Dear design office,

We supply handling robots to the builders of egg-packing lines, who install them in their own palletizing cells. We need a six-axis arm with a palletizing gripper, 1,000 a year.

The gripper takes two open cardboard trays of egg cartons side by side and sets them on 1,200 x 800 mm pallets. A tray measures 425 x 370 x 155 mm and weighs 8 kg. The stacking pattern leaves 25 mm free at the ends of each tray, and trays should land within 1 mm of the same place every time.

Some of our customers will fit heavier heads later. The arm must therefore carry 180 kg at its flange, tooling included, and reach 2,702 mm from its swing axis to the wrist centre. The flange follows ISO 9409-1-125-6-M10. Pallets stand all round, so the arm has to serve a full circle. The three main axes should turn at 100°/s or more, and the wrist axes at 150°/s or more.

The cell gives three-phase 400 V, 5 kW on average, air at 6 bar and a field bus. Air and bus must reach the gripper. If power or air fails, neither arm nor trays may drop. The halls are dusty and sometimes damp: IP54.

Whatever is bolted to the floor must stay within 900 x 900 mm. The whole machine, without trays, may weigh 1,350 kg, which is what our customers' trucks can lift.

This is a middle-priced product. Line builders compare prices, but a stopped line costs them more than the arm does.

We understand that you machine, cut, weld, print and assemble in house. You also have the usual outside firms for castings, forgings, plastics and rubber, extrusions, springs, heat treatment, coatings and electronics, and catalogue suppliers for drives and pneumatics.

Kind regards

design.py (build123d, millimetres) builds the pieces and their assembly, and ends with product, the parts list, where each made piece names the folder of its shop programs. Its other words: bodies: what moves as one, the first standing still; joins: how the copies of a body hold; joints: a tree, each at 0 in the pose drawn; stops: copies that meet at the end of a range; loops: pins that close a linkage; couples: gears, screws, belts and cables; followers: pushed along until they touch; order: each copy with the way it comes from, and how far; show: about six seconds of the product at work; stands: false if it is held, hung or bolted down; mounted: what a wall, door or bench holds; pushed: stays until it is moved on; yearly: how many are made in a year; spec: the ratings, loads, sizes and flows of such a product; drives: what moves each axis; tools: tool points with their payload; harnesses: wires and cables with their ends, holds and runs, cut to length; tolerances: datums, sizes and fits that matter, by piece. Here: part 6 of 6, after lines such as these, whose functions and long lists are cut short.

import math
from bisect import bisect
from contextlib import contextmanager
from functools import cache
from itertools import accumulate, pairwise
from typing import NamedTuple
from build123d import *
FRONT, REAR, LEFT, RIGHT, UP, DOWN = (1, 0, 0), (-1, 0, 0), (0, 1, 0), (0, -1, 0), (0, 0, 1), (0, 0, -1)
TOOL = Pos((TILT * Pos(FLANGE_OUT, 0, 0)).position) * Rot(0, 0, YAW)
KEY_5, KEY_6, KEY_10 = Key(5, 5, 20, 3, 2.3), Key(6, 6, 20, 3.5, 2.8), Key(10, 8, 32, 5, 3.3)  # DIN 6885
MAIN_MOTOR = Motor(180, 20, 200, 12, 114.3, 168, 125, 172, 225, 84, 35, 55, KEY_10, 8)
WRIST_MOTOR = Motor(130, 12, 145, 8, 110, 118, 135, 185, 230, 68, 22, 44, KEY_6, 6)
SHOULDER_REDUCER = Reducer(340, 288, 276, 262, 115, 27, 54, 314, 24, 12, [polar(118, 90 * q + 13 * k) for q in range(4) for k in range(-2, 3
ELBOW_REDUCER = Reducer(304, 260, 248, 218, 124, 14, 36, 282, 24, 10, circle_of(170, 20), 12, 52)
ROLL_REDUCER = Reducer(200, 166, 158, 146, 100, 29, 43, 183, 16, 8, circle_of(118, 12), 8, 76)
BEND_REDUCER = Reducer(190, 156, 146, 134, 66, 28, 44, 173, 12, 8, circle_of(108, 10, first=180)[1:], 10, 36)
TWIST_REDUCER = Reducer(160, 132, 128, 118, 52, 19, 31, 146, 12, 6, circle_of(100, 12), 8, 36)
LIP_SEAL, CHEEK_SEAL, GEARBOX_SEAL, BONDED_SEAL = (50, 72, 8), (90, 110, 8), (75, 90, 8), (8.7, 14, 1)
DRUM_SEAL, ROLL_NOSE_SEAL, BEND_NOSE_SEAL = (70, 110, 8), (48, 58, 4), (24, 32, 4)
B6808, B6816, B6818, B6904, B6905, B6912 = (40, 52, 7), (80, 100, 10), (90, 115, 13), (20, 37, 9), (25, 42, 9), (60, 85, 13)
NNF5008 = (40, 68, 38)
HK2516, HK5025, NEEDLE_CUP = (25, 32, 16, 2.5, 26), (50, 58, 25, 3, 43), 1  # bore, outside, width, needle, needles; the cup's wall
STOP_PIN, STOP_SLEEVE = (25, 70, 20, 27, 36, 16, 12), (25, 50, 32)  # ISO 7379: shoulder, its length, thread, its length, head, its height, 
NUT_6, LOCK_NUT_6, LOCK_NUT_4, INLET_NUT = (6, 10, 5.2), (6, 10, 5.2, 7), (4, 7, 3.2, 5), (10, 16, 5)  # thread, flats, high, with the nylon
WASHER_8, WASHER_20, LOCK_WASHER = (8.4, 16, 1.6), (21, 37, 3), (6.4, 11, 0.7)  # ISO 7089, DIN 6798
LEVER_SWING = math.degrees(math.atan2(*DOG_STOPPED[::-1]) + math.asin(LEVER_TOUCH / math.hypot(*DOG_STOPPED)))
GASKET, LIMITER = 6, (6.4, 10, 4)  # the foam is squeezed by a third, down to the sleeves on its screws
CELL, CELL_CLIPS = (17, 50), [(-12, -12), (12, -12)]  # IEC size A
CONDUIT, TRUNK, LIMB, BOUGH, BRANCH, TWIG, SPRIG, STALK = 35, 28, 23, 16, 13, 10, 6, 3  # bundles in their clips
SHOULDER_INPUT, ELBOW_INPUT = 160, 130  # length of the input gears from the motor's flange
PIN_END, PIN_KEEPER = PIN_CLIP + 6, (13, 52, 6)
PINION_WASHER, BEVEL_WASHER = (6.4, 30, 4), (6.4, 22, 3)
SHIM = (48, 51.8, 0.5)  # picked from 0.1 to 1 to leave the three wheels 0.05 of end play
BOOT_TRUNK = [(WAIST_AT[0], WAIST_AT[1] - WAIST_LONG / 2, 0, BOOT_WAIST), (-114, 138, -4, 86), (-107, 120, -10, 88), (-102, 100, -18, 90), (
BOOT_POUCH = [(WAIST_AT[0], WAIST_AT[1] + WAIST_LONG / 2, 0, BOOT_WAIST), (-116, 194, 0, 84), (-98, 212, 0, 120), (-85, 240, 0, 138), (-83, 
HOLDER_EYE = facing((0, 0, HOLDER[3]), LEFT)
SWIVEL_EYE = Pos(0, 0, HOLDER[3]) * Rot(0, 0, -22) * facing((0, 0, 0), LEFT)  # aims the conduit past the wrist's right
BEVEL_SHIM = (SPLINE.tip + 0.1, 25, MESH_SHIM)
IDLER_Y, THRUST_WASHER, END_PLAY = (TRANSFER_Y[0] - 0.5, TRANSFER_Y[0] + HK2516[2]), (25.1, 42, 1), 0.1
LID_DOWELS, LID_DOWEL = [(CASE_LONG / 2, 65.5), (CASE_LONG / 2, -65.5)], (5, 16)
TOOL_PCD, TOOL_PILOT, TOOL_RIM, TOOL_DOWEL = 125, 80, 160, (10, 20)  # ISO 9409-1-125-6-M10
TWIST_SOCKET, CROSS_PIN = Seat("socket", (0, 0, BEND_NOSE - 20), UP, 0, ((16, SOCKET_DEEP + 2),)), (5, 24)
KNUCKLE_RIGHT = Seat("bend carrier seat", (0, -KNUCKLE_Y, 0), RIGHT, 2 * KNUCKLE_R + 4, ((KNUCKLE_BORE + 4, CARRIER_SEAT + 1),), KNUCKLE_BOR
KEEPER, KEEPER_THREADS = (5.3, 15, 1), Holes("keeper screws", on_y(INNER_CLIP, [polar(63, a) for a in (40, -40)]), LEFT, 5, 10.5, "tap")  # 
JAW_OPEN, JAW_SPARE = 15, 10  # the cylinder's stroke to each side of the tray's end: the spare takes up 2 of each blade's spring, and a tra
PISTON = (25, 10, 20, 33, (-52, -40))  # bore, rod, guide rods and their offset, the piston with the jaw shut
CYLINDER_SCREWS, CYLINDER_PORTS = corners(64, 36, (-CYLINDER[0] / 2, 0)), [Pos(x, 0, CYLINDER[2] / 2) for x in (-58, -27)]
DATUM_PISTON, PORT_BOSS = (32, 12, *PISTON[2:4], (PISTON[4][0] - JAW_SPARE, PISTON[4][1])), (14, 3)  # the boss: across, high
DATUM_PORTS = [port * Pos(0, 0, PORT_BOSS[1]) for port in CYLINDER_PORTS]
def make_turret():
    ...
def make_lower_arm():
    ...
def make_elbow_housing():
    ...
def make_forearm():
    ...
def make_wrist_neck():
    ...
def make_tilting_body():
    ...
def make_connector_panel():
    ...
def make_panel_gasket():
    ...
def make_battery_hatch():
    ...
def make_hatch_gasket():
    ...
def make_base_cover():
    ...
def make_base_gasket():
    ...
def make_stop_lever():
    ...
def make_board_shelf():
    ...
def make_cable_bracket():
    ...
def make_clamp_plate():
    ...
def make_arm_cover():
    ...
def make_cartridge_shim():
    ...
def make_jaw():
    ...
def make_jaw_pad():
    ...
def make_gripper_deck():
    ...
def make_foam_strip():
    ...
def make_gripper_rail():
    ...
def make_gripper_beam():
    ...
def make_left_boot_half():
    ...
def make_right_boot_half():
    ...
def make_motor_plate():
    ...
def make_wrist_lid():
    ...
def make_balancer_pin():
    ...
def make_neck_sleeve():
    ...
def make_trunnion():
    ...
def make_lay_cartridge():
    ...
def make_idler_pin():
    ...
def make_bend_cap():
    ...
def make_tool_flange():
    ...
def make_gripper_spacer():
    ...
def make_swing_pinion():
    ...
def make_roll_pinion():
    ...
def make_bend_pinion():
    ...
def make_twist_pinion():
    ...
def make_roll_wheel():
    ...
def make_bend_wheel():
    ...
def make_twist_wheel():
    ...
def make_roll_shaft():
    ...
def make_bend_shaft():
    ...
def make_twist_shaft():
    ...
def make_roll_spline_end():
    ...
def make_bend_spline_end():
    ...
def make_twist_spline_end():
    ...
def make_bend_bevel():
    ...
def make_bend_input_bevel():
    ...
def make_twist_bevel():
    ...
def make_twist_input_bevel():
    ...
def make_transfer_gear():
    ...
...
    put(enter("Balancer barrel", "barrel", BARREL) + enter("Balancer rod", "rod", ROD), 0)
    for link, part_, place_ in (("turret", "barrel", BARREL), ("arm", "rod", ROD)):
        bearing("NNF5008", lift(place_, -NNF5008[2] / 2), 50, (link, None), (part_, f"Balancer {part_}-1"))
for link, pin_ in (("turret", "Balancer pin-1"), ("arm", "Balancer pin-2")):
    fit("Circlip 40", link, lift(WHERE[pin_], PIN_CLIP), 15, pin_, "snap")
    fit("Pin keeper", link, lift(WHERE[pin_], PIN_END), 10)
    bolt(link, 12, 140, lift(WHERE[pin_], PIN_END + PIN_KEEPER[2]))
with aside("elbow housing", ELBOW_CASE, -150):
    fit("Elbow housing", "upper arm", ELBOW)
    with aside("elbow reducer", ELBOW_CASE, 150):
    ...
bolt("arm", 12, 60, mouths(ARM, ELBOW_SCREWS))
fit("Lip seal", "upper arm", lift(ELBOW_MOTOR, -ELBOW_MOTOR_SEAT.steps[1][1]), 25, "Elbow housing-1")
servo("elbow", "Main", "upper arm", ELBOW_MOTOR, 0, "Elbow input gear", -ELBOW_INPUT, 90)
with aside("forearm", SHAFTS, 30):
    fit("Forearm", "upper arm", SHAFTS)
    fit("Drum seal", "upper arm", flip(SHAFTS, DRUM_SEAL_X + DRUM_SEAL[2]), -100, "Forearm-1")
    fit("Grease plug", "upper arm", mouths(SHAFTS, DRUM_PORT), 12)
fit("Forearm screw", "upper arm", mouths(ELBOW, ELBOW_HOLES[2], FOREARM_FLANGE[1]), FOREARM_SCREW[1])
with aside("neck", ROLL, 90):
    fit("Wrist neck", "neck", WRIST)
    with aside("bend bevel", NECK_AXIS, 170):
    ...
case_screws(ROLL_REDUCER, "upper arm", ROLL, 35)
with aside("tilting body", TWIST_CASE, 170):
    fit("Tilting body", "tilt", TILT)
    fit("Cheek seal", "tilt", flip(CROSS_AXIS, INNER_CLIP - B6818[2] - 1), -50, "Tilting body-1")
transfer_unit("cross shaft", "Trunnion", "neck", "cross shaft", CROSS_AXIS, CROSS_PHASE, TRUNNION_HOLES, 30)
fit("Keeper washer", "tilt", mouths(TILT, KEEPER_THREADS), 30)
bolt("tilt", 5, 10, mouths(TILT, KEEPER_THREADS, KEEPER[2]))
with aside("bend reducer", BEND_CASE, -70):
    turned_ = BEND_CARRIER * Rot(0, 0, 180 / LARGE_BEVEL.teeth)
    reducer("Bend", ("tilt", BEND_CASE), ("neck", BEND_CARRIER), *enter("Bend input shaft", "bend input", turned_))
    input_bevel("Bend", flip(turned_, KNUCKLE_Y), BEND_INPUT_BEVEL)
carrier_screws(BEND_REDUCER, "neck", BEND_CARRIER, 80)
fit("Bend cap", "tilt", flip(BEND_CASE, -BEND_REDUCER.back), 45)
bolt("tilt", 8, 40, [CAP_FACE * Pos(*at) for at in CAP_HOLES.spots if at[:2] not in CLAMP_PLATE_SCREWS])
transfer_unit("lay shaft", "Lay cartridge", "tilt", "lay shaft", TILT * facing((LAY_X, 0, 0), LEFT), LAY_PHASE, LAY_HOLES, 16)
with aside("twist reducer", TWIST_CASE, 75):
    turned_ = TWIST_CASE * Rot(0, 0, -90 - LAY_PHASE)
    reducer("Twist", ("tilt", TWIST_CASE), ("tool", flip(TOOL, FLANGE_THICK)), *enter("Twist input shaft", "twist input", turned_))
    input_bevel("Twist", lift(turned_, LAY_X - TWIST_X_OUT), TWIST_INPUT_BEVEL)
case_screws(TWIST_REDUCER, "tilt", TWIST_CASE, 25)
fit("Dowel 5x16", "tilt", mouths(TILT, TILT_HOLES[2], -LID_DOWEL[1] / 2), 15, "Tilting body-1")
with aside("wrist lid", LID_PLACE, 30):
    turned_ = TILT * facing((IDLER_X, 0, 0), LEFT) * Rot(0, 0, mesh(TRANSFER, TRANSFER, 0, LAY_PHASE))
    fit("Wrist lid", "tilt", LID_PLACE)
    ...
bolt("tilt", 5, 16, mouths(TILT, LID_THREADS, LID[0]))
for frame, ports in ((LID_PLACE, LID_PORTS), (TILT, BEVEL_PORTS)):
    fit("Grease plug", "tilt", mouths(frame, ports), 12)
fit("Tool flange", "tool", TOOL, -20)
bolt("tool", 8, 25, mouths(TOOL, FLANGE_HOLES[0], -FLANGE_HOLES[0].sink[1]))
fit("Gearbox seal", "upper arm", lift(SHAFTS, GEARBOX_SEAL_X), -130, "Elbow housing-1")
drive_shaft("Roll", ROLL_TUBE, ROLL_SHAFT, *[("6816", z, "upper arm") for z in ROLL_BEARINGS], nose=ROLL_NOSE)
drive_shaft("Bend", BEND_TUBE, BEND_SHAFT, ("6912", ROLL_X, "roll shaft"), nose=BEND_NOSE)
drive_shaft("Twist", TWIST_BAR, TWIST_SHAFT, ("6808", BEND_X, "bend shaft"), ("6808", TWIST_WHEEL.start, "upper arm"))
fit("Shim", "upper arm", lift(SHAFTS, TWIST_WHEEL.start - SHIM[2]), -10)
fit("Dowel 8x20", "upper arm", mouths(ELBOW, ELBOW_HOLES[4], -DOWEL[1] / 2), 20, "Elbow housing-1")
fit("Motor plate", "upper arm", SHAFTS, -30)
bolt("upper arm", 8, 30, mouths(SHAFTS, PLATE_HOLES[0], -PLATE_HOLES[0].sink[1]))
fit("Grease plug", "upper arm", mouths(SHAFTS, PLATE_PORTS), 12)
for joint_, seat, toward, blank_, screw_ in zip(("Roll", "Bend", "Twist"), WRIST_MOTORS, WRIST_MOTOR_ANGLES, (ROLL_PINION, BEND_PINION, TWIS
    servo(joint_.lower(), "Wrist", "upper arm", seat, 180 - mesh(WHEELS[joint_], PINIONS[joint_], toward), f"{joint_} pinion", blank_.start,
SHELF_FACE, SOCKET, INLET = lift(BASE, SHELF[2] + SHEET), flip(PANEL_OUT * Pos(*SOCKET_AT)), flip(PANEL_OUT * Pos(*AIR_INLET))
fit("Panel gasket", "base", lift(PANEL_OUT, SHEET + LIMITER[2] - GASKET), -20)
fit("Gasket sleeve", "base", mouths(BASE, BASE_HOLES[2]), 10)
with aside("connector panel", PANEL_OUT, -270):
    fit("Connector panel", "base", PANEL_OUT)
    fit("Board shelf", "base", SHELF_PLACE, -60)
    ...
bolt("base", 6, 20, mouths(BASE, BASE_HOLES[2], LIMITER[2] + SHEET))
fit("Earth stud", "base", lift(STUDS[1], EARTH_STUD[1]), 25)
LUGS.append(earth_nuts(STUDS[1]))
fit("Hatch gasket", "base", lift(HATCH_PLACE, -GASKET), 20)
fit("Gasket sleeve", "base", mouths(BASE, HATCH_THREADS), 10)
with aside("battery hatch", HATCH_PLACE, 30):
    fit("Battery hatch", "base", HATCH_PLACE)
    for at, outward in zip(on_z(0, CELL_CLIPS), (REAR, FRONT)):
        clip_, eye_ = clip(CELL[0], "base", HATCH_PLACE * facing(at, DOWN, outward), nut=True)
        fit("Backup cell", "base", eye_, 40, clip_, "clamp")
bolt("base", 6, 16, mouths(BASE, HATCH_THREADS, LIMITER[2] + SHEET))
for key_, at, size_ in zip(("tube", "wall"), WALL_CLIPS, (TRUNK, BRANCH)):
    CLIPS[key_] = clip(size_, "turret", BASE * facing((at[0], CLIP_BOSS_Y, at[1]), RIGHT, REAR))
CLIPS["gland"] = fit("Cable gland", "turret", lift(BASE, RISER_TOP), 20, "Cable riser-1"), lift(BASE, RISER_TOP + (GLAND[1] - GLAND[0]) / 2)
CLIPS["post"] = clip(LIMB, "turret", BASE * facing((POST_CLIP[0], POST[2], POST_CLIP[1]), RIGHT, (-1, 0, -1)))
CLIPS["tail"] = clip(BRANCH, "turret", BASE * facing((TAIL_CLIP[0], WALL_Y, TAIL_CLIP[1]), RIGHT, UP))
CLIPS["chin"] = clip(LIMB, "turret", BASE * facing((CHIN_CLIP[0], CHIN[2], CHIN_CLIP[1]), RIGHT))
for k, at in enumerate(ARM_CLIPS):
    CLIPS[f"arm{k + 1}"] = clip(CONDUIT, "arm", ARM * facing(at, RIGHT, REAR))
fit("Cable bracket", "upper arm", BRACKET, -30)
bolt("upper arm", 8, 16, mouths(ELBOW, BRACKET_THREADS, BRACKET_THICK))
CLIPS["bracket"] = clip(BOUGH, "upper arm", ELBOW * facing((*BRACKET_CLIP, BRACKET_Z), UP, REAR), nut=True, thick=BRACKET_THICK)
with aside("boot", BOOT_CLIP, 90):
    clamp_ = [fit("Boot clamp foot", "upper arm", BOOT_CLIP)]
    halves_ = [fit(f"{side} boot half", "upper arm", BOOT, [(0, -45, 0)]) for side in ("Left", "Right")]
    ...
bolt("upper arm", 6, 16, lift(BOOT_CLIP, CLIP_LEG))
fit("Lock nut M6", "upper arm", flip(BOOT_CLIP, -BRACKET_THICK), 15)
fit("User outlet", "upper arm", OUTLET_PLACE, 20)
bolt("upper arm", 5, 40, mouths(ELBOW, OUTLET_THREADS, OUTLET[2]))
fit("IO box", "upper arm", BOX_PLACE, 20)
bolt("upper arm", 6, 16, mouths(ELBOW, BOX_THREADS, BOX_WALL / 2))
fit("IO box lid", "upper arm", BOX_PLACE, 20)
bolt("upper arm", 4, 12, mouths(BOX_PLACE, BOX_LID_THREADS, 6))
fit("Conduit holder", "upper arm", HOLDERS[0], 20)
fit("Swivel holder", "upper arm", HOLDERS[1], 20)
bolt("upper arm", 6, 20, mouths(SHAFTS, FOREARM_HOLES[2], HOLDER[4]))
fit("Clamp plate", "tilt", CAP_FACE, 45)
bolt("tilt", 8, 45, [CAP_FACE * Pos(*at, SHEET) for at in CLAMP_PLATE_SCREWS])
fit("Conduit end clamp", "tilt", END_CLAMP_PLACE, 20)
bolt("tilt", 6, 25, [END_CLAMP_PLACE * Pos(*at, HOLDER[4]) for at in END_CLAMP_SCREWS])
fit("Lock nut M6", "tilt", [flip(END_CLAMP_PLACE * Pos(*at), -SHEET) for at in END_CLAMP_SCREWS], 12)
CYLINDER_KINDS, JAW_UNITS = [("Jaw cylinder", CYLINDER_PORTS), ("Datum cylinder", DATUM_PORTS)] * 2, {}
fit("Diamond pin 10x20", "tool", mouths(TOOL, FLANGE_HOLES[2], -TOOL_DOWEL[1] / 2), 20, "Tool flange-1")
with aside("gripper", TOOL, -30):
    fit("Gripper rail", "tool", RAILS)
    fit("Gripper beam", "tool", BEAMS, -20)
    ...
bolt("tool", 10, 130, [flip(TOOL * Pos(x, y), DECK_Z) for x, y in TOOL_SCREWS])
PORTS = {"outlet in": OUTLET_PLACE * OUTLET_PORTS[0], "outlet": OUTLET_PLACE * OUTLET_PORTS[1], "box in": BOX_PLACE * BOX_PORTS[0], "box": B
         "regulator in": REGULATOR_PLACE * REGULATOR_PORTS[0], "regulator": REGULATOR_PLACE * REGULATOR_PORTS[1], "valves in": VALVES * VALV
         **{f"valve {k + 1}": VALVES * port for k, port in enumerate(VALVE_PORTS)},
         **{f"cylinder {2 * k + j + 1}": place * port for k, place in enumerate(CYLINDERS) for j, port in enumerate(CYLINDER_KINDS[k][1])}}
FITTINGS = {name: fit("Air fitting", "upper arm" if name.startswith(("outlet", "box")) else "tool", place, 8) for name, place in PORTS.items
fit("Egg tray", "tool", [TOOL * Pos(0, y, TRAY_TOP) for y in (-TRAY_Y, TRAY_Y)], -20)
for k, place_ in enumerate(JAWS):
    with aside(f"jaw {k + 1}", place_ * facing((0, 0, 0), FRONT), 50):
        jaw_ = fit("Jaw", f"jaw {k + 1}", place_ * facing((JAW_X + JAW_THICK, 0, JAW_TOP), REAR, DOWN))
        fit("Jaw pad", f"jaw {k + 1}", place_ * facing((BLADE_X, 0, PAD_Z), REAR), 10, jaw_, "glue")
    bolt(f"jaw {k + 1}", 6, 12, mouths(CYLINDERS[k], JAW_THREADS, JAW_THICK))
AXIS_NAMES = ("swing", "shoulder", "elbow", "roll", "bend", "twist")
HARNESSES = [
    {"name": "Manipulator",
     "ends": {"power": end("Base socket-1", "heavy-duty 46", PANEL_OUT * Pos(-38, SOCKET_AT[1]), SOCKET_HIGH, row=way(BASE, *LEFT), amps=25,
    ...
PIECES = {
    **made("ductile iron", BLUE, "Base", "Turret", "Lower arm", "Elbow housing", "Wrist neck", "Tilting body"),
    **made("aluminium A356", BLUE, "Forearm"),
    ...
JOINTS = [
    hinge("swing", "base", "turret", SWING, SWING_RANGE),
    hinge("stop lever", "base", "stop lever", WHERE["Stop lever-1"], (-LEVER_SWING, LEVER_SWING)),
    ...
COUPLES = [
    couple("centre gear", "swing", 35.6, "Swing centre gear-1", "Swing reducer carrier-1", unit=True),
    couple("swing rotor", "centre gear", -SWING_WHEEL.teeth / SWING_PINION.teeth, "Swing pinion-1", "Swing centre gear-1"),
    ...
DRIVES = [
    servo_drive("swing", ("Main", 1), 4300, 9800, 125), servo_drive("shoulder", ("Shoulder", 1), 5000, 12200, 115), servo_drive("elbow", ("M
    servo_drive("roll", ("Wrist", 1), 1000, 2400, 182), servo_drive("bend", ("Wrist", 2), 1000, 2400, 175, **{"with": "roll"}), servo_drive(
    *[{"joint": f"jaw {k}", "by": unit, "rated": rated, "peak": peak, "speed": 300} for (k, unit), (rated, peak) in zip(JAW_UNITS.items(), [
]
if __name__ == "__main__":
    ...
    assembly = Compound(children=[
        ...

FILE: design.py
        WHERE["Stop lever-1"] * make_stop_lever(),  # Stop lever-1
        *[place * piece for piece in [make_washer(*STOP_SLEEVE)] for place in PLACES["Stop sleeve"]],  # Stop sleeve
        *[place * piece for piece in [make_stop_pin()] for place in PLACES["Stop pin"]],  # Stop pin
        WHERE["Turret-1"] * make_turret(),  # Turret-1
        *[place * piece for piece in [make_screw(12, 150)] for place in PLACES["Screw M12x150"]],  # Screw M12x150
        WHERE["Base gasket-1"] * make_base_gasket(),  # Base gasket-1
        *[place * piece for piece in [make_washer(*LIMITER)] for place in PLACES["Gasket sleeve"]],  # Gasket sleeve
        WHERE["Base cover-1"] * make_base_cover(),  # Base cover-1
        *[place * piece for piece in [make_screw(6, 16)] for place in PLACES["Screw M6x16"]],  # Screw M6x16
        *[place * piece for piece in [make_washer(*WASHER_20)] for place in PLACES["Washer M20"]],  # Washer M20
        *[place * piece for piece in [make_screw(20, 60)] for place in PLACES["Screw M20x60"]],  # Screw M20x60
        WHERE["Bearing HK5025 cup-1"] * make_needle_cup(HK5025),  # Bearing HK5025 cup-1
        WHERE["Bearing HK5025 needles-1"] * make_needles(HK5025),  # Bearing HK5025 needles-1
        *[place * piece for piece in [make_lip_seal(*LIP_SEAL)] for place in PLACES["Lip seal"]],  # Lip seal
        *[place * piece for piece in [make_motor_frame(MAIN_MOTOR)] for place in PLACES["Main motor frame"]],  # Main motor frame
        *[place * piece for piece in [make_motor_stator(MAIN_MOTOR)] for place in PLACES["Main motor stator"]],  # Main motor stator
        *[place * piece for piece in [make_motor_brake(MAIN_MOTOR)] for place in PLACES["Main motor brake"]],  # Main motor brake
        *[place * piece for piece in [make_motor_encoder(MAIN_MOTOR)] for place in PLACES["Main motor encoder"]],  # Main motor encoder
        *[place * piece for piece in [make_motor_rotor(MAIN_MOTOR)] for place in PLACES["Main motor rotor"]],  # Main motor rotor
        *[place * piece for piece in [make_motor_bearing(MAIN_MOTOR)] for place in PLACES["Main motor bearing"]],  # Main motor bearing
        *[place * piece for piece in [make_key(KEY_10)] for place in PLACES["Key 10"]],  # Key 10
        WHERE["Swing pinion-1"] * make_swing_pinion(),  # Swing pinion-1
        *[place * piece for piece in [make_washer(*BONDED_SEAL)] for place in PLACES["Bonded seal"]],  # Bonded seal
        *[place * piece for piece in [make_screw(8, 45)] for place in PLACES["Screw M8x45"]],  # Screw M8x45
        *[place * piece for piece in [make_screw(8, 90)] for place in PLACES["Screw M8x90"]],  # Screw M8x90
        *[place * piece for piece in [make_screw(12, 35)] for place in PLACES["Screw M12x35"]],  # Screw M12x35
        *[place * piece for piece in [make_grease_plug()] for place in PLACES["Grease plug"]],  # Grease plug
        *[place * piece for piece in [make_buffer()] for place in PLACES["Buffer"]],  # Buffer
        *[place * piece for piece in [make_blanking_cap()] for place in PLACES["Blanking cap"]],  # Blanking cap
        *[place * piece for piece in [make_screw(6, 12)] for place in PLACES["Screw M6x12"]],  # Screw M6x12
        WHERE["Lower arm-1"] * make_lower_arm(),  # Lower arm-1
        WHERE["Shoulder reducer case-1"] * make_reducer_case(SHOULDER_REDUCER),  # Shoulder reducer case-1
        WHERE["Shoulder reducer carrier-1"] * make_reducer_carrier(SHOULDER_REDUCER),  # Shoulder reducer carrier-1
        *[place * piece for piece in [make_main_bearing(SHOULDER_REDUCER)] for place in PLACES["Shoulder main bearing"]],  # Shoulder main bearing
        WHERE["Shoulder O-ring-1"] * make_o_ring(SHOULDER_REDUCER.body),  # Shoulder O-ring-1
        *[place * piece for piece in [make_arm_cover()] for place in PLACES["Arm cover"]],  # Arm cover
        *[place * piece for piece in [make_screw(5, 10)] for place in PLACES["Screw M5x10"]],  # Screw M5x10
        *[place * piece for piece in [make_screw(12, 55)] for place in PLACES["Screw M12x55"]],  # Screw M12x55
        WHERE["Shoulder motor frame-1"] * make_motor_frame(MAIN_MOTOR),  # Shoulder motor frame-1
        WHERE["Shoulder motor stator-1"] * make_motor_stator(MAIN_MOTOR),  # Shoulder motor stator-1
        WHERE["Shoulder motor brake-1"] * make_motor_brake(MAIN_MOTOR),  # Shoulder motor brake-1
        WHERE["Shoulder motor encoder-1"] * make_motor_encoder(MAIN_MOTOR),  # Shoulder motor encoder-1
        WHERE["Shoulder motor rotor-1"] * make_motor_rotor(MAIN_MOTOR),  # Shoulder motor rotor-1
        *[place * piece for piece in [make_motor_bearing(MAIN_MOTOR)] for place in PLACES["Shoulder motor bearing"]],  # Shoulder motor bearing
        WHERE["Shoulder input gear-1"] * make_input_gear(SHOULDER_INPUT),  # Shoulder input gear-1
        *[place * piece for piece in [make_screw(8, 120)] for place in PLACES["Screw M8x120"]],  # Screw M8x120
        WHERE["Balancer barrel-1"] * make_balancer_barrel(),  # Balancer barrel-1
        WHERE["Balancer rod-1"] * make_balancer_rod(),  # Balancer rod-1
        *[place * piece for piece in [make_balancer_pin()] for place in PLACES["Balancer pin"]],  # Balancer pin
        *[place * piece for piece in [make_bearing_ring(NNF5008, -1)] for place in PLACES["Bearing NNF5008 inner ring"]],  # Bearing NNF5008 inner ring
        *[place * piece for piece in [make_bearing_ring(NNF5008, 1)] for place in PLACES["Bearing NNF5008 outer ring"]],  # Bearing NNF5008 outer ring
        *[place * piece for piece in [make_ball_cage(NNF5008)] for place in PLACES["Bearing NNF5008 cage"]],  # Bearing NNF5008 cage
        *[place * piece for piece in [make_circlip(40)] for place in PLACES["Circlip 40"]],  # Circlip 40
        *[place * piece for piece in [make_washer(*PIN_KEEPER)] for place in PLACES["Pin keeper"]],  # Pin keeper
        *[place * piece for piece in [make_screw(12, 140)] for place in PLACES["Screw M12x140"]],  # Screw M12x140
        WHERE["Elbow housing-1"] * make_elbow_housing(),  # Elbow housing-1
        WHERE["Elbow reducer case-1"] * make_reducer_case(ELBOW_REDUCER),  # Elbow reducer case-1
        WHERE["Elbow reducer carrier-1"] * make_reducer_carrier(ELBOW_REDUCER, closed=True),  # Elbow reducer carrier-1
        *[place * piece for piece in [make_main_bearing(ELBOW_REDUCER)] for place in PLACES["Elbow main bearing"]],  # Elbow main bearing
        WHERE["Elbow O-ring-1"] * make_o_ring(ELBOW_REDUCER.body),  # Elbow O-ring-1
        *[place * piece for piece in [make_screw(10, 40)] for place in PLACES["Screw M10x40"]],  # Screw M10x40
        *[place * piece for piece in [make_screw(12, 60)] for place in PLACES["Screw M12x60"]],  # Screw M12x60
        WHERE["Elbow input gear-1"] * make_input_gear(ELBOW_INPUT),  # Elbow input gear-1
        WHERE["Forearm-1"] * make_forearm(),  # Forearm-1
        WHERE["Drum seal-1"] * make_lip_seal(*DRUM_SEAL),  # Drum seal-1
        *[place * piece for piece in [make_forearm_screw()] for place in PLACES["Forearm screw"]],  # Forearm screw
        WHERE["Wrist neck-1"] * make_wrist_neck(),  # Wrist neck-1
        WHERE["Bend bevel-1"] * make_bend_bevel(),  # Bend bevel-1
        *[place * piece for piece in [make_twist_bevel()] for place in PLACES["Twist bevel"]],  # Twist bevel
        *[place * piece for piece in [make_bearing_ring(B6905, -1)] for place in PLACES["Bearing 6905 inner ring"]],  # Bearing 6905 inner ring
        *[place * piece for piece in [make_bearing_ring(B6905, 1)] for place in PLACES["Bearing 6905 outer ring"]],  # Bearing 6905 outer ring
        *[place * piece for piece in [make_ball_cage(B6905)] for place in PLACES["Bearing 6905 cage"]],  # Bearing 6905 cage
        *[place * piece for piece in [make_circlip(25)] for place in PLACES["Circlip 25"]],  # Circlip 25
        *[place * piece for piece in [make_bearing_ring(B6912, -1)] for place in PLACES["Bearing 6912 inner ring"]],  # Bearing 6912 inner ring
        *[place * piece for piece in [make_bearing_ring(B6912, 1)] for place in PLACES["Bearing 6912 outer ring"]],  # Bearing 6912 outer ring
        *[place * piece for piece in [make_ball_cage(B6912)] for place in PLACES["Bearing 6912 cage"]],  # Bearing 6912 cage
        WHERE["Circlip 60-1"] * make_circlip(60),  # Circlip 60-1
        WHERE["Neck sleeve-1"] * make_neck_sleeve(),  # Neck sleeve-1
        WHERE["Roll input sleeve-1"] * make_roll_input(),  # Roll input sleeve-1
        WHERE["Roll reducer case-1"] * make_reducer_case(ROLL_REDUCER),  # Roll reducer case-1
        WHERE["Roll reducer carrier-1"] * make_reducer_carrier(ROLL_REDUCER, spigot=B6912[1]),  # Roll reducer carrier-1
        *[place * piece for piece in [make_main_bearing(ROLL_REDUCER)] for place in PLACES["Roll main bearing"]],  # Roll main bearing
        WHERE["Roll O-ring-1"] * make_o_ring(ROLL_REDUCER.body),  # Roll O-ring-1
        *[place * piece for piece in [make_screw(8, 35)] for place in PLACES["Screw M8x35"]],  # Screw M8x35
        WHERE["Tilting body-1"] * make_tilting_body(),  # Tilting body-1
        WHERE["Cheek seal-1"] * make_lip_seal(*CHEEK_SEAL),  # Cheek seal-1
        *[place * piece for piece in [make_cartridge_shim()] for place in PLACES["Cartridge shim"]],  # Cartridge shim
        WHERE["Trunnion-1"] * make_trunnion(),  # Trunnion-1
        *[place * piece for piece in [make_transfer_gear()] for place in PLACES["Transfer gear"]],  # Transfer gear
        *[place * piece for piece in [make_washer(*BEVEL_WASHER)] for place in PLACES["Bevel washer"]],  # Bevel washer
        *[place * piece for piece in [make_screw(6, 30)] for place in PLACES["Screw M6x30"]],  # Screw M6x30
        *[place * piece for piece in [make_washer(*KEEPER)] for place in PLACES["Keeper washer"]],  # Keeper washer
        WHERE["Bend input shaft-1"] * make_bend_input(),  # Bend input shaft-1
        WHERE["Bend reducer case-1"] * make_reducer_case(BEND_REDUCER),  # Bend reducer case-1
        WHERE["Bend reducer carrier-1"] * make_reducer_carrier(BEND_REDUCER, spigot=KNUCKLE_RIGHT.steps[0][0]),  # Bend reducer carrier-1
        *[place * piece for piece in [make_main_bearing(BEND_REDUCER)] for place in PLACES["Bend main bearing"]],  # Bend main bearing
        WHERE["Bend O-ring-1"] * make_o_ring(BEND_REDUCER.body),  # Bend O-ring-1
        *[place * piece for piece in [make_washer(*BEVEL_SHIM)] for place in PLACES["Bevel shim"]],  # Bevel shim
        WHERE["Bend input bevel-1"] * make_bend_input_bevel(),  # Bend input bevel-1
        *[place * piece for piece in [make_screw(10, 80)] for place in PLACES["Screw M10x80"]],  # Screw M10x80
        WHERE["Bend cap-1"] * make_bend_cap(),  # Bend cap-1
        WHERE["Clamp plate-1"] * make_clamp_plate(),  # Clamp plate-1
        *[place * piece for piece in [make_screw(8, 40)] for place in PLACES["Screw M8x40"]],  # Screw M8x40
        WHERE["Lay cartridge-1"] * make_lay_cartridge(),  # Lay cartridge-1
        WHERE["Twist input shaft-1"] * make_twist_input(),  # Twist input shaft-1
        WHERE["Twist reducer case-1"] * make_reducer_case(TWIST_REDUCER),  # Twist reducer case-1
        WHERE["Twist reducer carrier-1"] * make_reducer_carrier(TWIST_REDUCER, closed=True),  # Twist reducer carrier-1
        *[place * piece for piece in [make_main_bearing(TWIST_REDUCER)] for place in PLACES["Twist main bearing"]],  # Twist main bearing
        WHERE["Twist O-ring-1"] * make_o_ring(TWIST_REDUCER.body),  # Twist O-ring-1
        WHERE["Twist input bevel-1"] * make_twist_input_bevel(),  # Twist input bevel-1
        *[place * piece for piece in [make_screw(6, 25)] for place in PLACES["Screw M6x25"]],  # Screw M6x25
        *[place * piece for piece in [make_dowel(*LID_DOWEL)] for place in PLACES["Dowel 5x16"]],  # Dowel 5x16
        WHERE["Wrist lid-1"] * make_wrist_lid(),  # Wrist lid-1
        WHERE["Idler gear-1"] * make_idler_gear(),  # Idler gear-1
        WHERE["Bearing HK2516 cup-1"] * make_needle_cup(HK2516),  # Bearing HK2516 cup-1
        WHERE["Bearing HK2516 needles-1"] * make_needles(HK2516),  # Bearing HK2516 needles-1
        WHERE["Idler pin-1"] * make_idler_pin(),  # Idler pin-1
        WHERE["Thrust washer-1"] * make_washer(*THRUST_WASHER),  # Thrust washer-1
        WHERE["Screw M8x20-1"] * make_screw(8, 20),  # Screw M8x20-1
        *[place * piece for piece in [make_screw(5, 16)] for place in PLACES["Screw M5x16"]],  # Screw M5x16
        WHERE["Tool flange-1"] * make_tool_flange(),  # Tool flange-1
        *[place * piece for piece in [make_screw(8, 25)] for place in PLACES["Screw M8x25"]],  # Screw M8x25
        WHERE["Gearbox seal-1"] * make_lip_seal(*GEARBOX_SEAL),  # Gearbox seal-1

        WHERE["Roll shaft-1"] * make_roll_shaft(),  # Roll shaft-1
        *[place * piece for piece in [make_key(KEY_5)] for place in PLACES["Key 5"]],  # Key 5
        WHERE["Dowel 5x24-1"] * make_dowel(*CROSS_PIN),  # Dowel 5x24-1
        WHERE["Roll wheel-1"] * make_roll_wheel(),  # Roll wheel-1
        *[place * piece for piece in [make_bearing_ring(B6816, -1)] for place in PLACES["Bearing 6816 inner ring"]],  # Bearing 6816 inner ring
        *[place * piece for piece in [make_bearing_ring(B6816, 1)] for place in PLACES["Bearing 6816 outer ring"]],  # Bearing 6816 outer ring
        *[place * piece for piece in [make_ball_cage(B6816)] for place in PLACES["Bearing 6816 cage"]],  # Bearing 6816 cage
        WHERE["Roll spline end-1"] * make_roll_spline_end(),  # Roll spline end-1
        WHERE["Roll nose seal-1"] * make_lip_seal(*ROLL_NOSE_SEAL),  # Roll nose seal-1
        WHERE["Bend shaft-1"] * make_bend_shaft(),  # Bend shaft-1
        WHERE["Bend wheel-1"] * make_bend_wheel(),  # Bend wheel-1
        WHERE["Bend spline end-1"] * make_bend_spline_end(),  # Bend spline end-1
        WHERE["Bend nose seal-1"] * make_lip_seal(*BEND_NOSE_SEAL),  # Bend nose seal-1
        WHERE["Twist shaft-1"] * make_twist_shaft(),  # Twist shaft-1
        WHERE["Twist wheel-1"] * make_twist_wheel(),  # Twist wheel-1
        *[place * piece for piece in [make_bearing_ring(B6808, -1)] for place in PLACES["Bearing 6808 inner ring"]],  # Bearing 6808 inner ring
        *[place * piece for piece in [make_bearing_ring(B6808, 1)] for place in PLACES["Bearing 6808 outer ring"]],  # Bearing 6808 outer ring
        *[place * piece for piece in [make_ball_cage(B6808)] for place in PLACES["Bearing 6808 cage"]],  # Bearing 6808 cage
        WHERE["Twist spline end-1"] * make_twist_spline_end(),  # Twist spline end-1
        WHERE["Shim-1"] * make_washer(*SHIM),  # Shim-1
        WHERE["Motor plate-1"] * make_motor_plate(),  # Motor plate-1
        *[place * piece for piece in [make_screw(8, 30)] for place in PLACES["Screw M8x30"]],  # Screw M8x30
        *[place * piece for piece in [make_motor_frame(WRIST_MOTOR)] for place in PLACES["Wrist motor frame"]],  # Wrist motor frame
        *[place * piece for piece in [make_motor_stator(WRIST_MOTOR)] for place in PLACES["Wrist motor stator"]],  # Wrist motor stator
        *[place * piece for piece in [make_motor_brake(WRIST_MOTOR)] for place in PLACES["Wrist motor brake"]],  # Wrist motor brake
        *[place * piece for piece in [make_motor_encoder(WRIST_MOTOR)] for place in PLACES["Wrist motor encoder"]],  # Wrist motor encoder
        *[place * piece for piece in [make_motor_rotor(WRIST_MOTOR)] for place in PLACES["Wrist motor rotor"]],  # Wrist motor rotor
        *[place * piece for piece in [make_motor_bearing(WRIST_MOTOR)] for place in PLACES["Wrist motor bearing"]],  # Wrist motor bearing
        *[place * piece for piece in [make_key(KEY_6)] for place in PLACES["Key 6"]],  # Key 6
        WHERE["Roll pinion-1"] * make_roll_pinion(),  # Roll pinion-1
        WHERE["Bearing 6904 inner ring-1"] * make_bearing_ring(B6904, -1),  # Bearing 6904 inner ring-1
        WHERE["Bearing 6904 outer ring-1"] * make_bearing_ring(B6904, 1),  # Bearing 6904 outer ring-1
        WHERE["Bearing 6904 cage-1"] * make_ball_cage(B6904),  # Bearing 6904 cage-1
        *[place * piece for piece in [make_washer(*PINION_WASHER)] for place in PLACES["Pinion washer"]],  # Pinion washer
        WHERE["Screw M6x80-1"] * make_screw(6, 80),  # Screw M6x80-1
        WHERE["Bend pinion-1"] * make_bend_pinion(),  # Bend pinion-1
        WHERE["Screw M6x40-1"] * make_screw(6, 40),  # Screw M6x40-1
        WHERE["Twist pinion-1"] * make_twist_pinion(),  # Twist pinion-1
        WHERE["Panel gasket-1"] * make_panel_gasket(),  # Panel gasket-1
        WHERE["Connector panel-1"] * make_connector_panel(),  # Connector panel-1
        WHERE["Board shelf-1"] * make_board_shelf(),  # Board shelf-1
        *[place * piece for piece in [make_washer(*LOCK_WASHER)] for place in PLACES["Lock washer"]],  # Lock washer
        *[place * piece for piece in [make_nut(*LOCK_NUT_6)] for place in PLACES["Lock nut M6"]],  # Lock nut M6
        WHERE["Base socket-1"] * make_base_socket(),  # Base socket-1
        *[place * piece for piece in [make_screw(4, 16)] for place in PLACES["Screw M4x16"]],  # Screw M4x16
        *[place * piece for piece in [make_nut(*LOCK_NUT_4)] for place in PLACES["Lock nut M4"]],  # Lock nut M4
        WHERE["Air inlet-1"] * make_air_inlet(),  # Air inlet-1
        WHERE["Inlet nut-1"] * make_nut(*INLET_NUT),  # Inlet nut-1
        *[place * piece for piece in [make_earth_stud()] for place in PLACES["Earth stud"]],  # Earth stud
        *[place * piece for piece in [make_nut(*NUT_6)] for place in PLACES["Nut M6"]],  # Nut M6
        *[place * piece for piece in [make_standoff()] for place in PLACES["Standoff"]],  # Standoff
        WHERE["Encoder board-1"] * make_encoder_board(),  # Encoder board-1
        *[place * piece for piece in [make_screw(3, 6)] for place in PLACES["Screw M3x6"]],  # Screw M3x6
        *[place * piece for piece in [make_p_clip(TRUNK)] for place in PLACES["P-clip 28"]],  # P-clip 28
        *[place * piece for piece in [make_screw(6, 20)] for place in PLACES["Screw M6x20"]],  # Screw M6x20
        WHERE["Hatch gasket-1"] * make_hatch_gasket(),  # Hatch gasket-1
        WHERE["Battery hatch-1"] * make_battery_hatch(),  # Battery hatch-1
        *[place * piece for piece in [make_p_clip(CELL[0])] for place in PLACES["P-clip 17"]],  # P-clip 17
        *[place * piece for piece in [make_backup_cell()] for place in PLACES["Backup cell"]],  # Backup cell
        *[place * piece for piece in [make_p_clip(BRANCH)] for place in PLACES["P-clip 13"]],  # P-clip 13
        WHERE["Cable gland-1"] * make_cable_gland(),  # Cable gland-1
        *[place * piece for piece in [make_p_clip(LIMB)] for place in PLACES["P-clip 23"]],  # P-clip 23
        *[place * piece for piece in [make_p_clip(CONDUIT)] for place in PLACES["P-clip 35"]],  # P-clip 35
        WHERE["Cable bracket-1"] * make_cable_bracket(),  # Cable bracket-1
        *[place * piece for piece in [make_screw(8, 16)] for place in PLACES["Screw M8x16"]],  # Screw M8x16
        WHERE["P-clip 16-1"] * make_p_clip(BOUGH),  # P-clip 16-1
        WHERE["Left boot half-1"] * make_left_boot_half(),  # Left boot half-1
        WHERE["Right boot half-1"] * make_right_boot_half(),  # Right boot half-1
        WHERE["Boot clamp foot-1"] * make_boot_clamp(-1),  # Boot clamp foot-1
        WHERE["Boot clamp strap-1"] * make_boot_clamp(1),  # Boot clamp strap-1
        WHERE["Cable tie 31-1"] * make_cable_tie(BOOT_TRUNK[-1][3]),  # Cable tie 31-1
        WHERE["Cable tie 21-1"] * make_cable_tie(BOOT_POUCH[-1][3]),  # Cable tie 21-1
        WHERE["User outlet-1"] * make_user_outlet(),  # User outlet-1
        *[place * piece for piece in [make_screw(5, 40)] for place in PLACES["Screw M5x40"]],  # Screw M5x40
        WHERE["IO box-1"] * make_io_box(),  # IO box-1
        WHERE["IO box lid-1"] * make_io_box_lid(),  # IO box lid-1
        *[place * piece for piece in [make_screw(4, 12)] for place in PLACES["Screw M4x12"]],  # Screw M4x12
        WHERE["Conduit holder-1"] * make_conduit_holder(HOLDER_EYE),  # Conduit holder-1
        WHERE["Conduit end clamp-1"] * make_end_clamp(),  # Conduit end clamp-1
        WHERE["P-clip 10-1"] * make_p_clip(TWIG),  # P-clip 10-1
        WHERE["Swivel holder-1"] * make_conduit_holder(SWIVEL_EYE),  # Swivel holder-1
        WHERE["Diamond pin 10x20-1"] * make_diamond_pin(*TOOL_DOWEL),  # Diamond pin 10x20-1
        *[place * piece for piece in [make_gripper_rail()] for place in PLACES["Gripper rail"]],  # Gripper rail
        *[place * piece for piece in [make_gripper_beam()] for place in PLACES["Gripper beam"]],  # Gripper beam
        *[place * piece for piece in [make_washer(*WASHER_8)] for place in PLACES["Washer M8"]],  # Washer M8
        *[place * piece for piece in [make_screw(8, 80)] for place in PLACES["Screw M8x80"]],  # Screw M8x80
        WHERE["Gripper deck-1"] * make_gripper_deck(),  # Gripper deck-1
        *[place * piece for piece in [make_hose_clip()] for place in PLACES["Hose clip"]],  # Hose clip
        *[place * piece for piece in [make_end_cap()] for place in PLACES["End cap"]],  # End cap
        WHERE["Valve terminal-1"] * make_valve_terminal(),  # Valve terminal-1
        WHERE["Regulator-1"] * make_regulator(),  # Regulator-1
        *[place * piece for piece in [make_screw(5, 45)] for place in PLACES["Screw M5x45"]],  # Screw M5x45
        *[place * piece for piece in [make_foam_strip()] for place in PLACES["Foam strip"]],  # Foam strip
        *[place * piece for piece in [make_cylinder_body(PISTON, JAW_SPARE, CYLINDER_PORTS)] for place in PLACES["Jaw cylinder"]],  # Jaw cylinder
        *[place * piece for piece in [make_cylinder_slide(PISTON)] for place in PLACES["Jaw cylinder slide"]],  # Jaw cylinder slide
        *[place * piece for piece in [make_cylinder_body(DATUM_PISTON, 0, DATUM_PORTS)] for place in PLACES["Datum cylinder"]],  # Datum cylinder
        *[place * piece for piece in [make_cylinder_slide(DATUM_PISTON)] for place in PLACES["Datum cylinder slide"]],  # Datum cylinder slide
        *[place * piece for piece in [make_screw(5, 50)] for place in PLACES["Screw M5x50"]],  # Screw M5x50
        *[place * piece for piece in [make_p_clip(SPRIG)] for place in PLACES["P-clip 6"]],  # P-clip 6
        WHERE["P-clip 3-1"] * make_p_clip(STALK),  # P-clip 3-1
        *[place * piece for piece in [make_cylinder_switch()] for place in PLACES["Cylinder switch"]],  # Cylinder switch
        *[place * piece for piece in [make_photocell()] for place in PLACES["Photocell"]],  # Photocell
        *[place * piece for piece in [make_screw(3, 20)] for place in PLACES["Screw M3x20"]],  # Screw M3x20
        WHERE["Gripper spacer-1"] * make_gripper_spacer(),  # Gripper spacer-1
        *[place * piece for piece in [make_screw(10, 130)] for place in PLACES["Screw M10x130"]],  # Screw M10x130
        *[place * piece for piece in [make_air_fitting()] for place in PLACES["Air fitting"]],  # Air fitting
        *[place * piece for piece in [make_egg_tray()] for place in PLACES["Egg tray"]],  # Egg tray
        *[place * piece for piece in [make_jaw()] for place in PLACES["Jaw"]],  # Jaw
        *[place * piece for piece in [make_jaw_pad()] for place in PLACES["Jaw pad"]],  # Jaw pad
    ])

product = {
    "name": "Six-axis palletizing robot with a two-tray gripper",
    "yearly": 1000,
    "pieces": PIECES,
    "bodies": BODIES,
    "joins": JOINS,
    "joints": JOINTS,
    "loops": [{"between": ["rod", "arm"], "at": spot(ROD), "axis": way(ROD)}],
    "stops": [{"joint": f"jaw {k}", "at": JAW_OPEN, "between": JAW_UNITS[k][::-1]} for k in (1, 2, 3, 4)]
             + [{"joint": f"jaw {k}", "at": 0, "between": [f"Jaw pad-{k}", f"Egg tray-{(k + 1) // 2}"]} for k in (1, 3)]
             + [{"joint": f"jaw {k}", "at": 0, "between": JAW_UNITS[k][::-1]} for k in (2, 4)]
             + [{"joint": "stop lever", "at": side * LEVER_SWING, "between": ["Stop lever-1", f"Stop sleeve-{k}"]} for k, side in ((1, -1), (2, 1))],
    "followers": [{"joint": "stop lever", "between": ["Stop lever-1", "Stop sleeve-3"], "pushed": True}],
    "couples": COUPLES,
    "drives": DRIVES,
    "tools": [{"on": "Tool flange-1", "at": spot(TOOL), "payload_kg": 180}],
    "order": BENCHES[0],
    "harnesses": HARNESSES,
    "show": [{"move": {"swing": 70, "shoulder": 25, "elbow": 12, "bend": -13, "twist": 90}, "seconds": 1.5},
             {"move": {"shoulder": 44, "elbow": -11, "bend": -55}, "seconds": 1.1},
             {"move": {f"jaw {k}": JAW_OPEN for k in (1, 2, 3, 4)}, "seconds": 0.5},
             {"move": {f"jaw {k}": 0 for k in (1, 2, 3, 4)}, "seconds": 0.5},
             {"move": {"swing": 30, "shoulder": -15, "elbow": -25, "roll": 20, "bend": -10, "twist": 45}, "seconds": 1.4},
             {"move": {axis: 0 for axis in AXIS_NAMES}, "seconds": 1.2}],
    "spec": {"grams": 1207000,
             "mates": [["Tool flange-1", f"PCD {TOOL_PCD}"]], "volts": 400, "watts": 5000,
             "ip": 54,  # the body's: gaskets under panel and cover and the bush on the riser shut the base; each wrist joint has a shaft seal
             "loads": [{"on": "Tool flange-1", "newtons": 1766, "way": list(DOWN), "at": spot(TOOL)}, {"in": "Jaw cylinder-1", "bar": 6}],
             "flows": [{"of": "air", "bar": 6, "in": spot(INLET, 0, 0, 20), "out": spot(PORTS["outlet in"]), "bore": 4}],  # up the arm; from the outlet on it runs through bought units
             "work": [{"drive": "jaw 1", "by": "fluid", "out": "jaw 1", "travel": JAW_OPEN, "newtons": 135, "rated": 245}]},
    # These dowel holes pass through the outer piece, and get their last pass of the reamer with the two pieces screwed together
    "tolerances": {"together": [["Elbow housing", "Motor plate"], ["Tilting body", "Wrist lid"], ["Gripper spacer", "Gripper deck"]]},
    "stands": False,
    "mounted": ["Floor plate-1"],
}
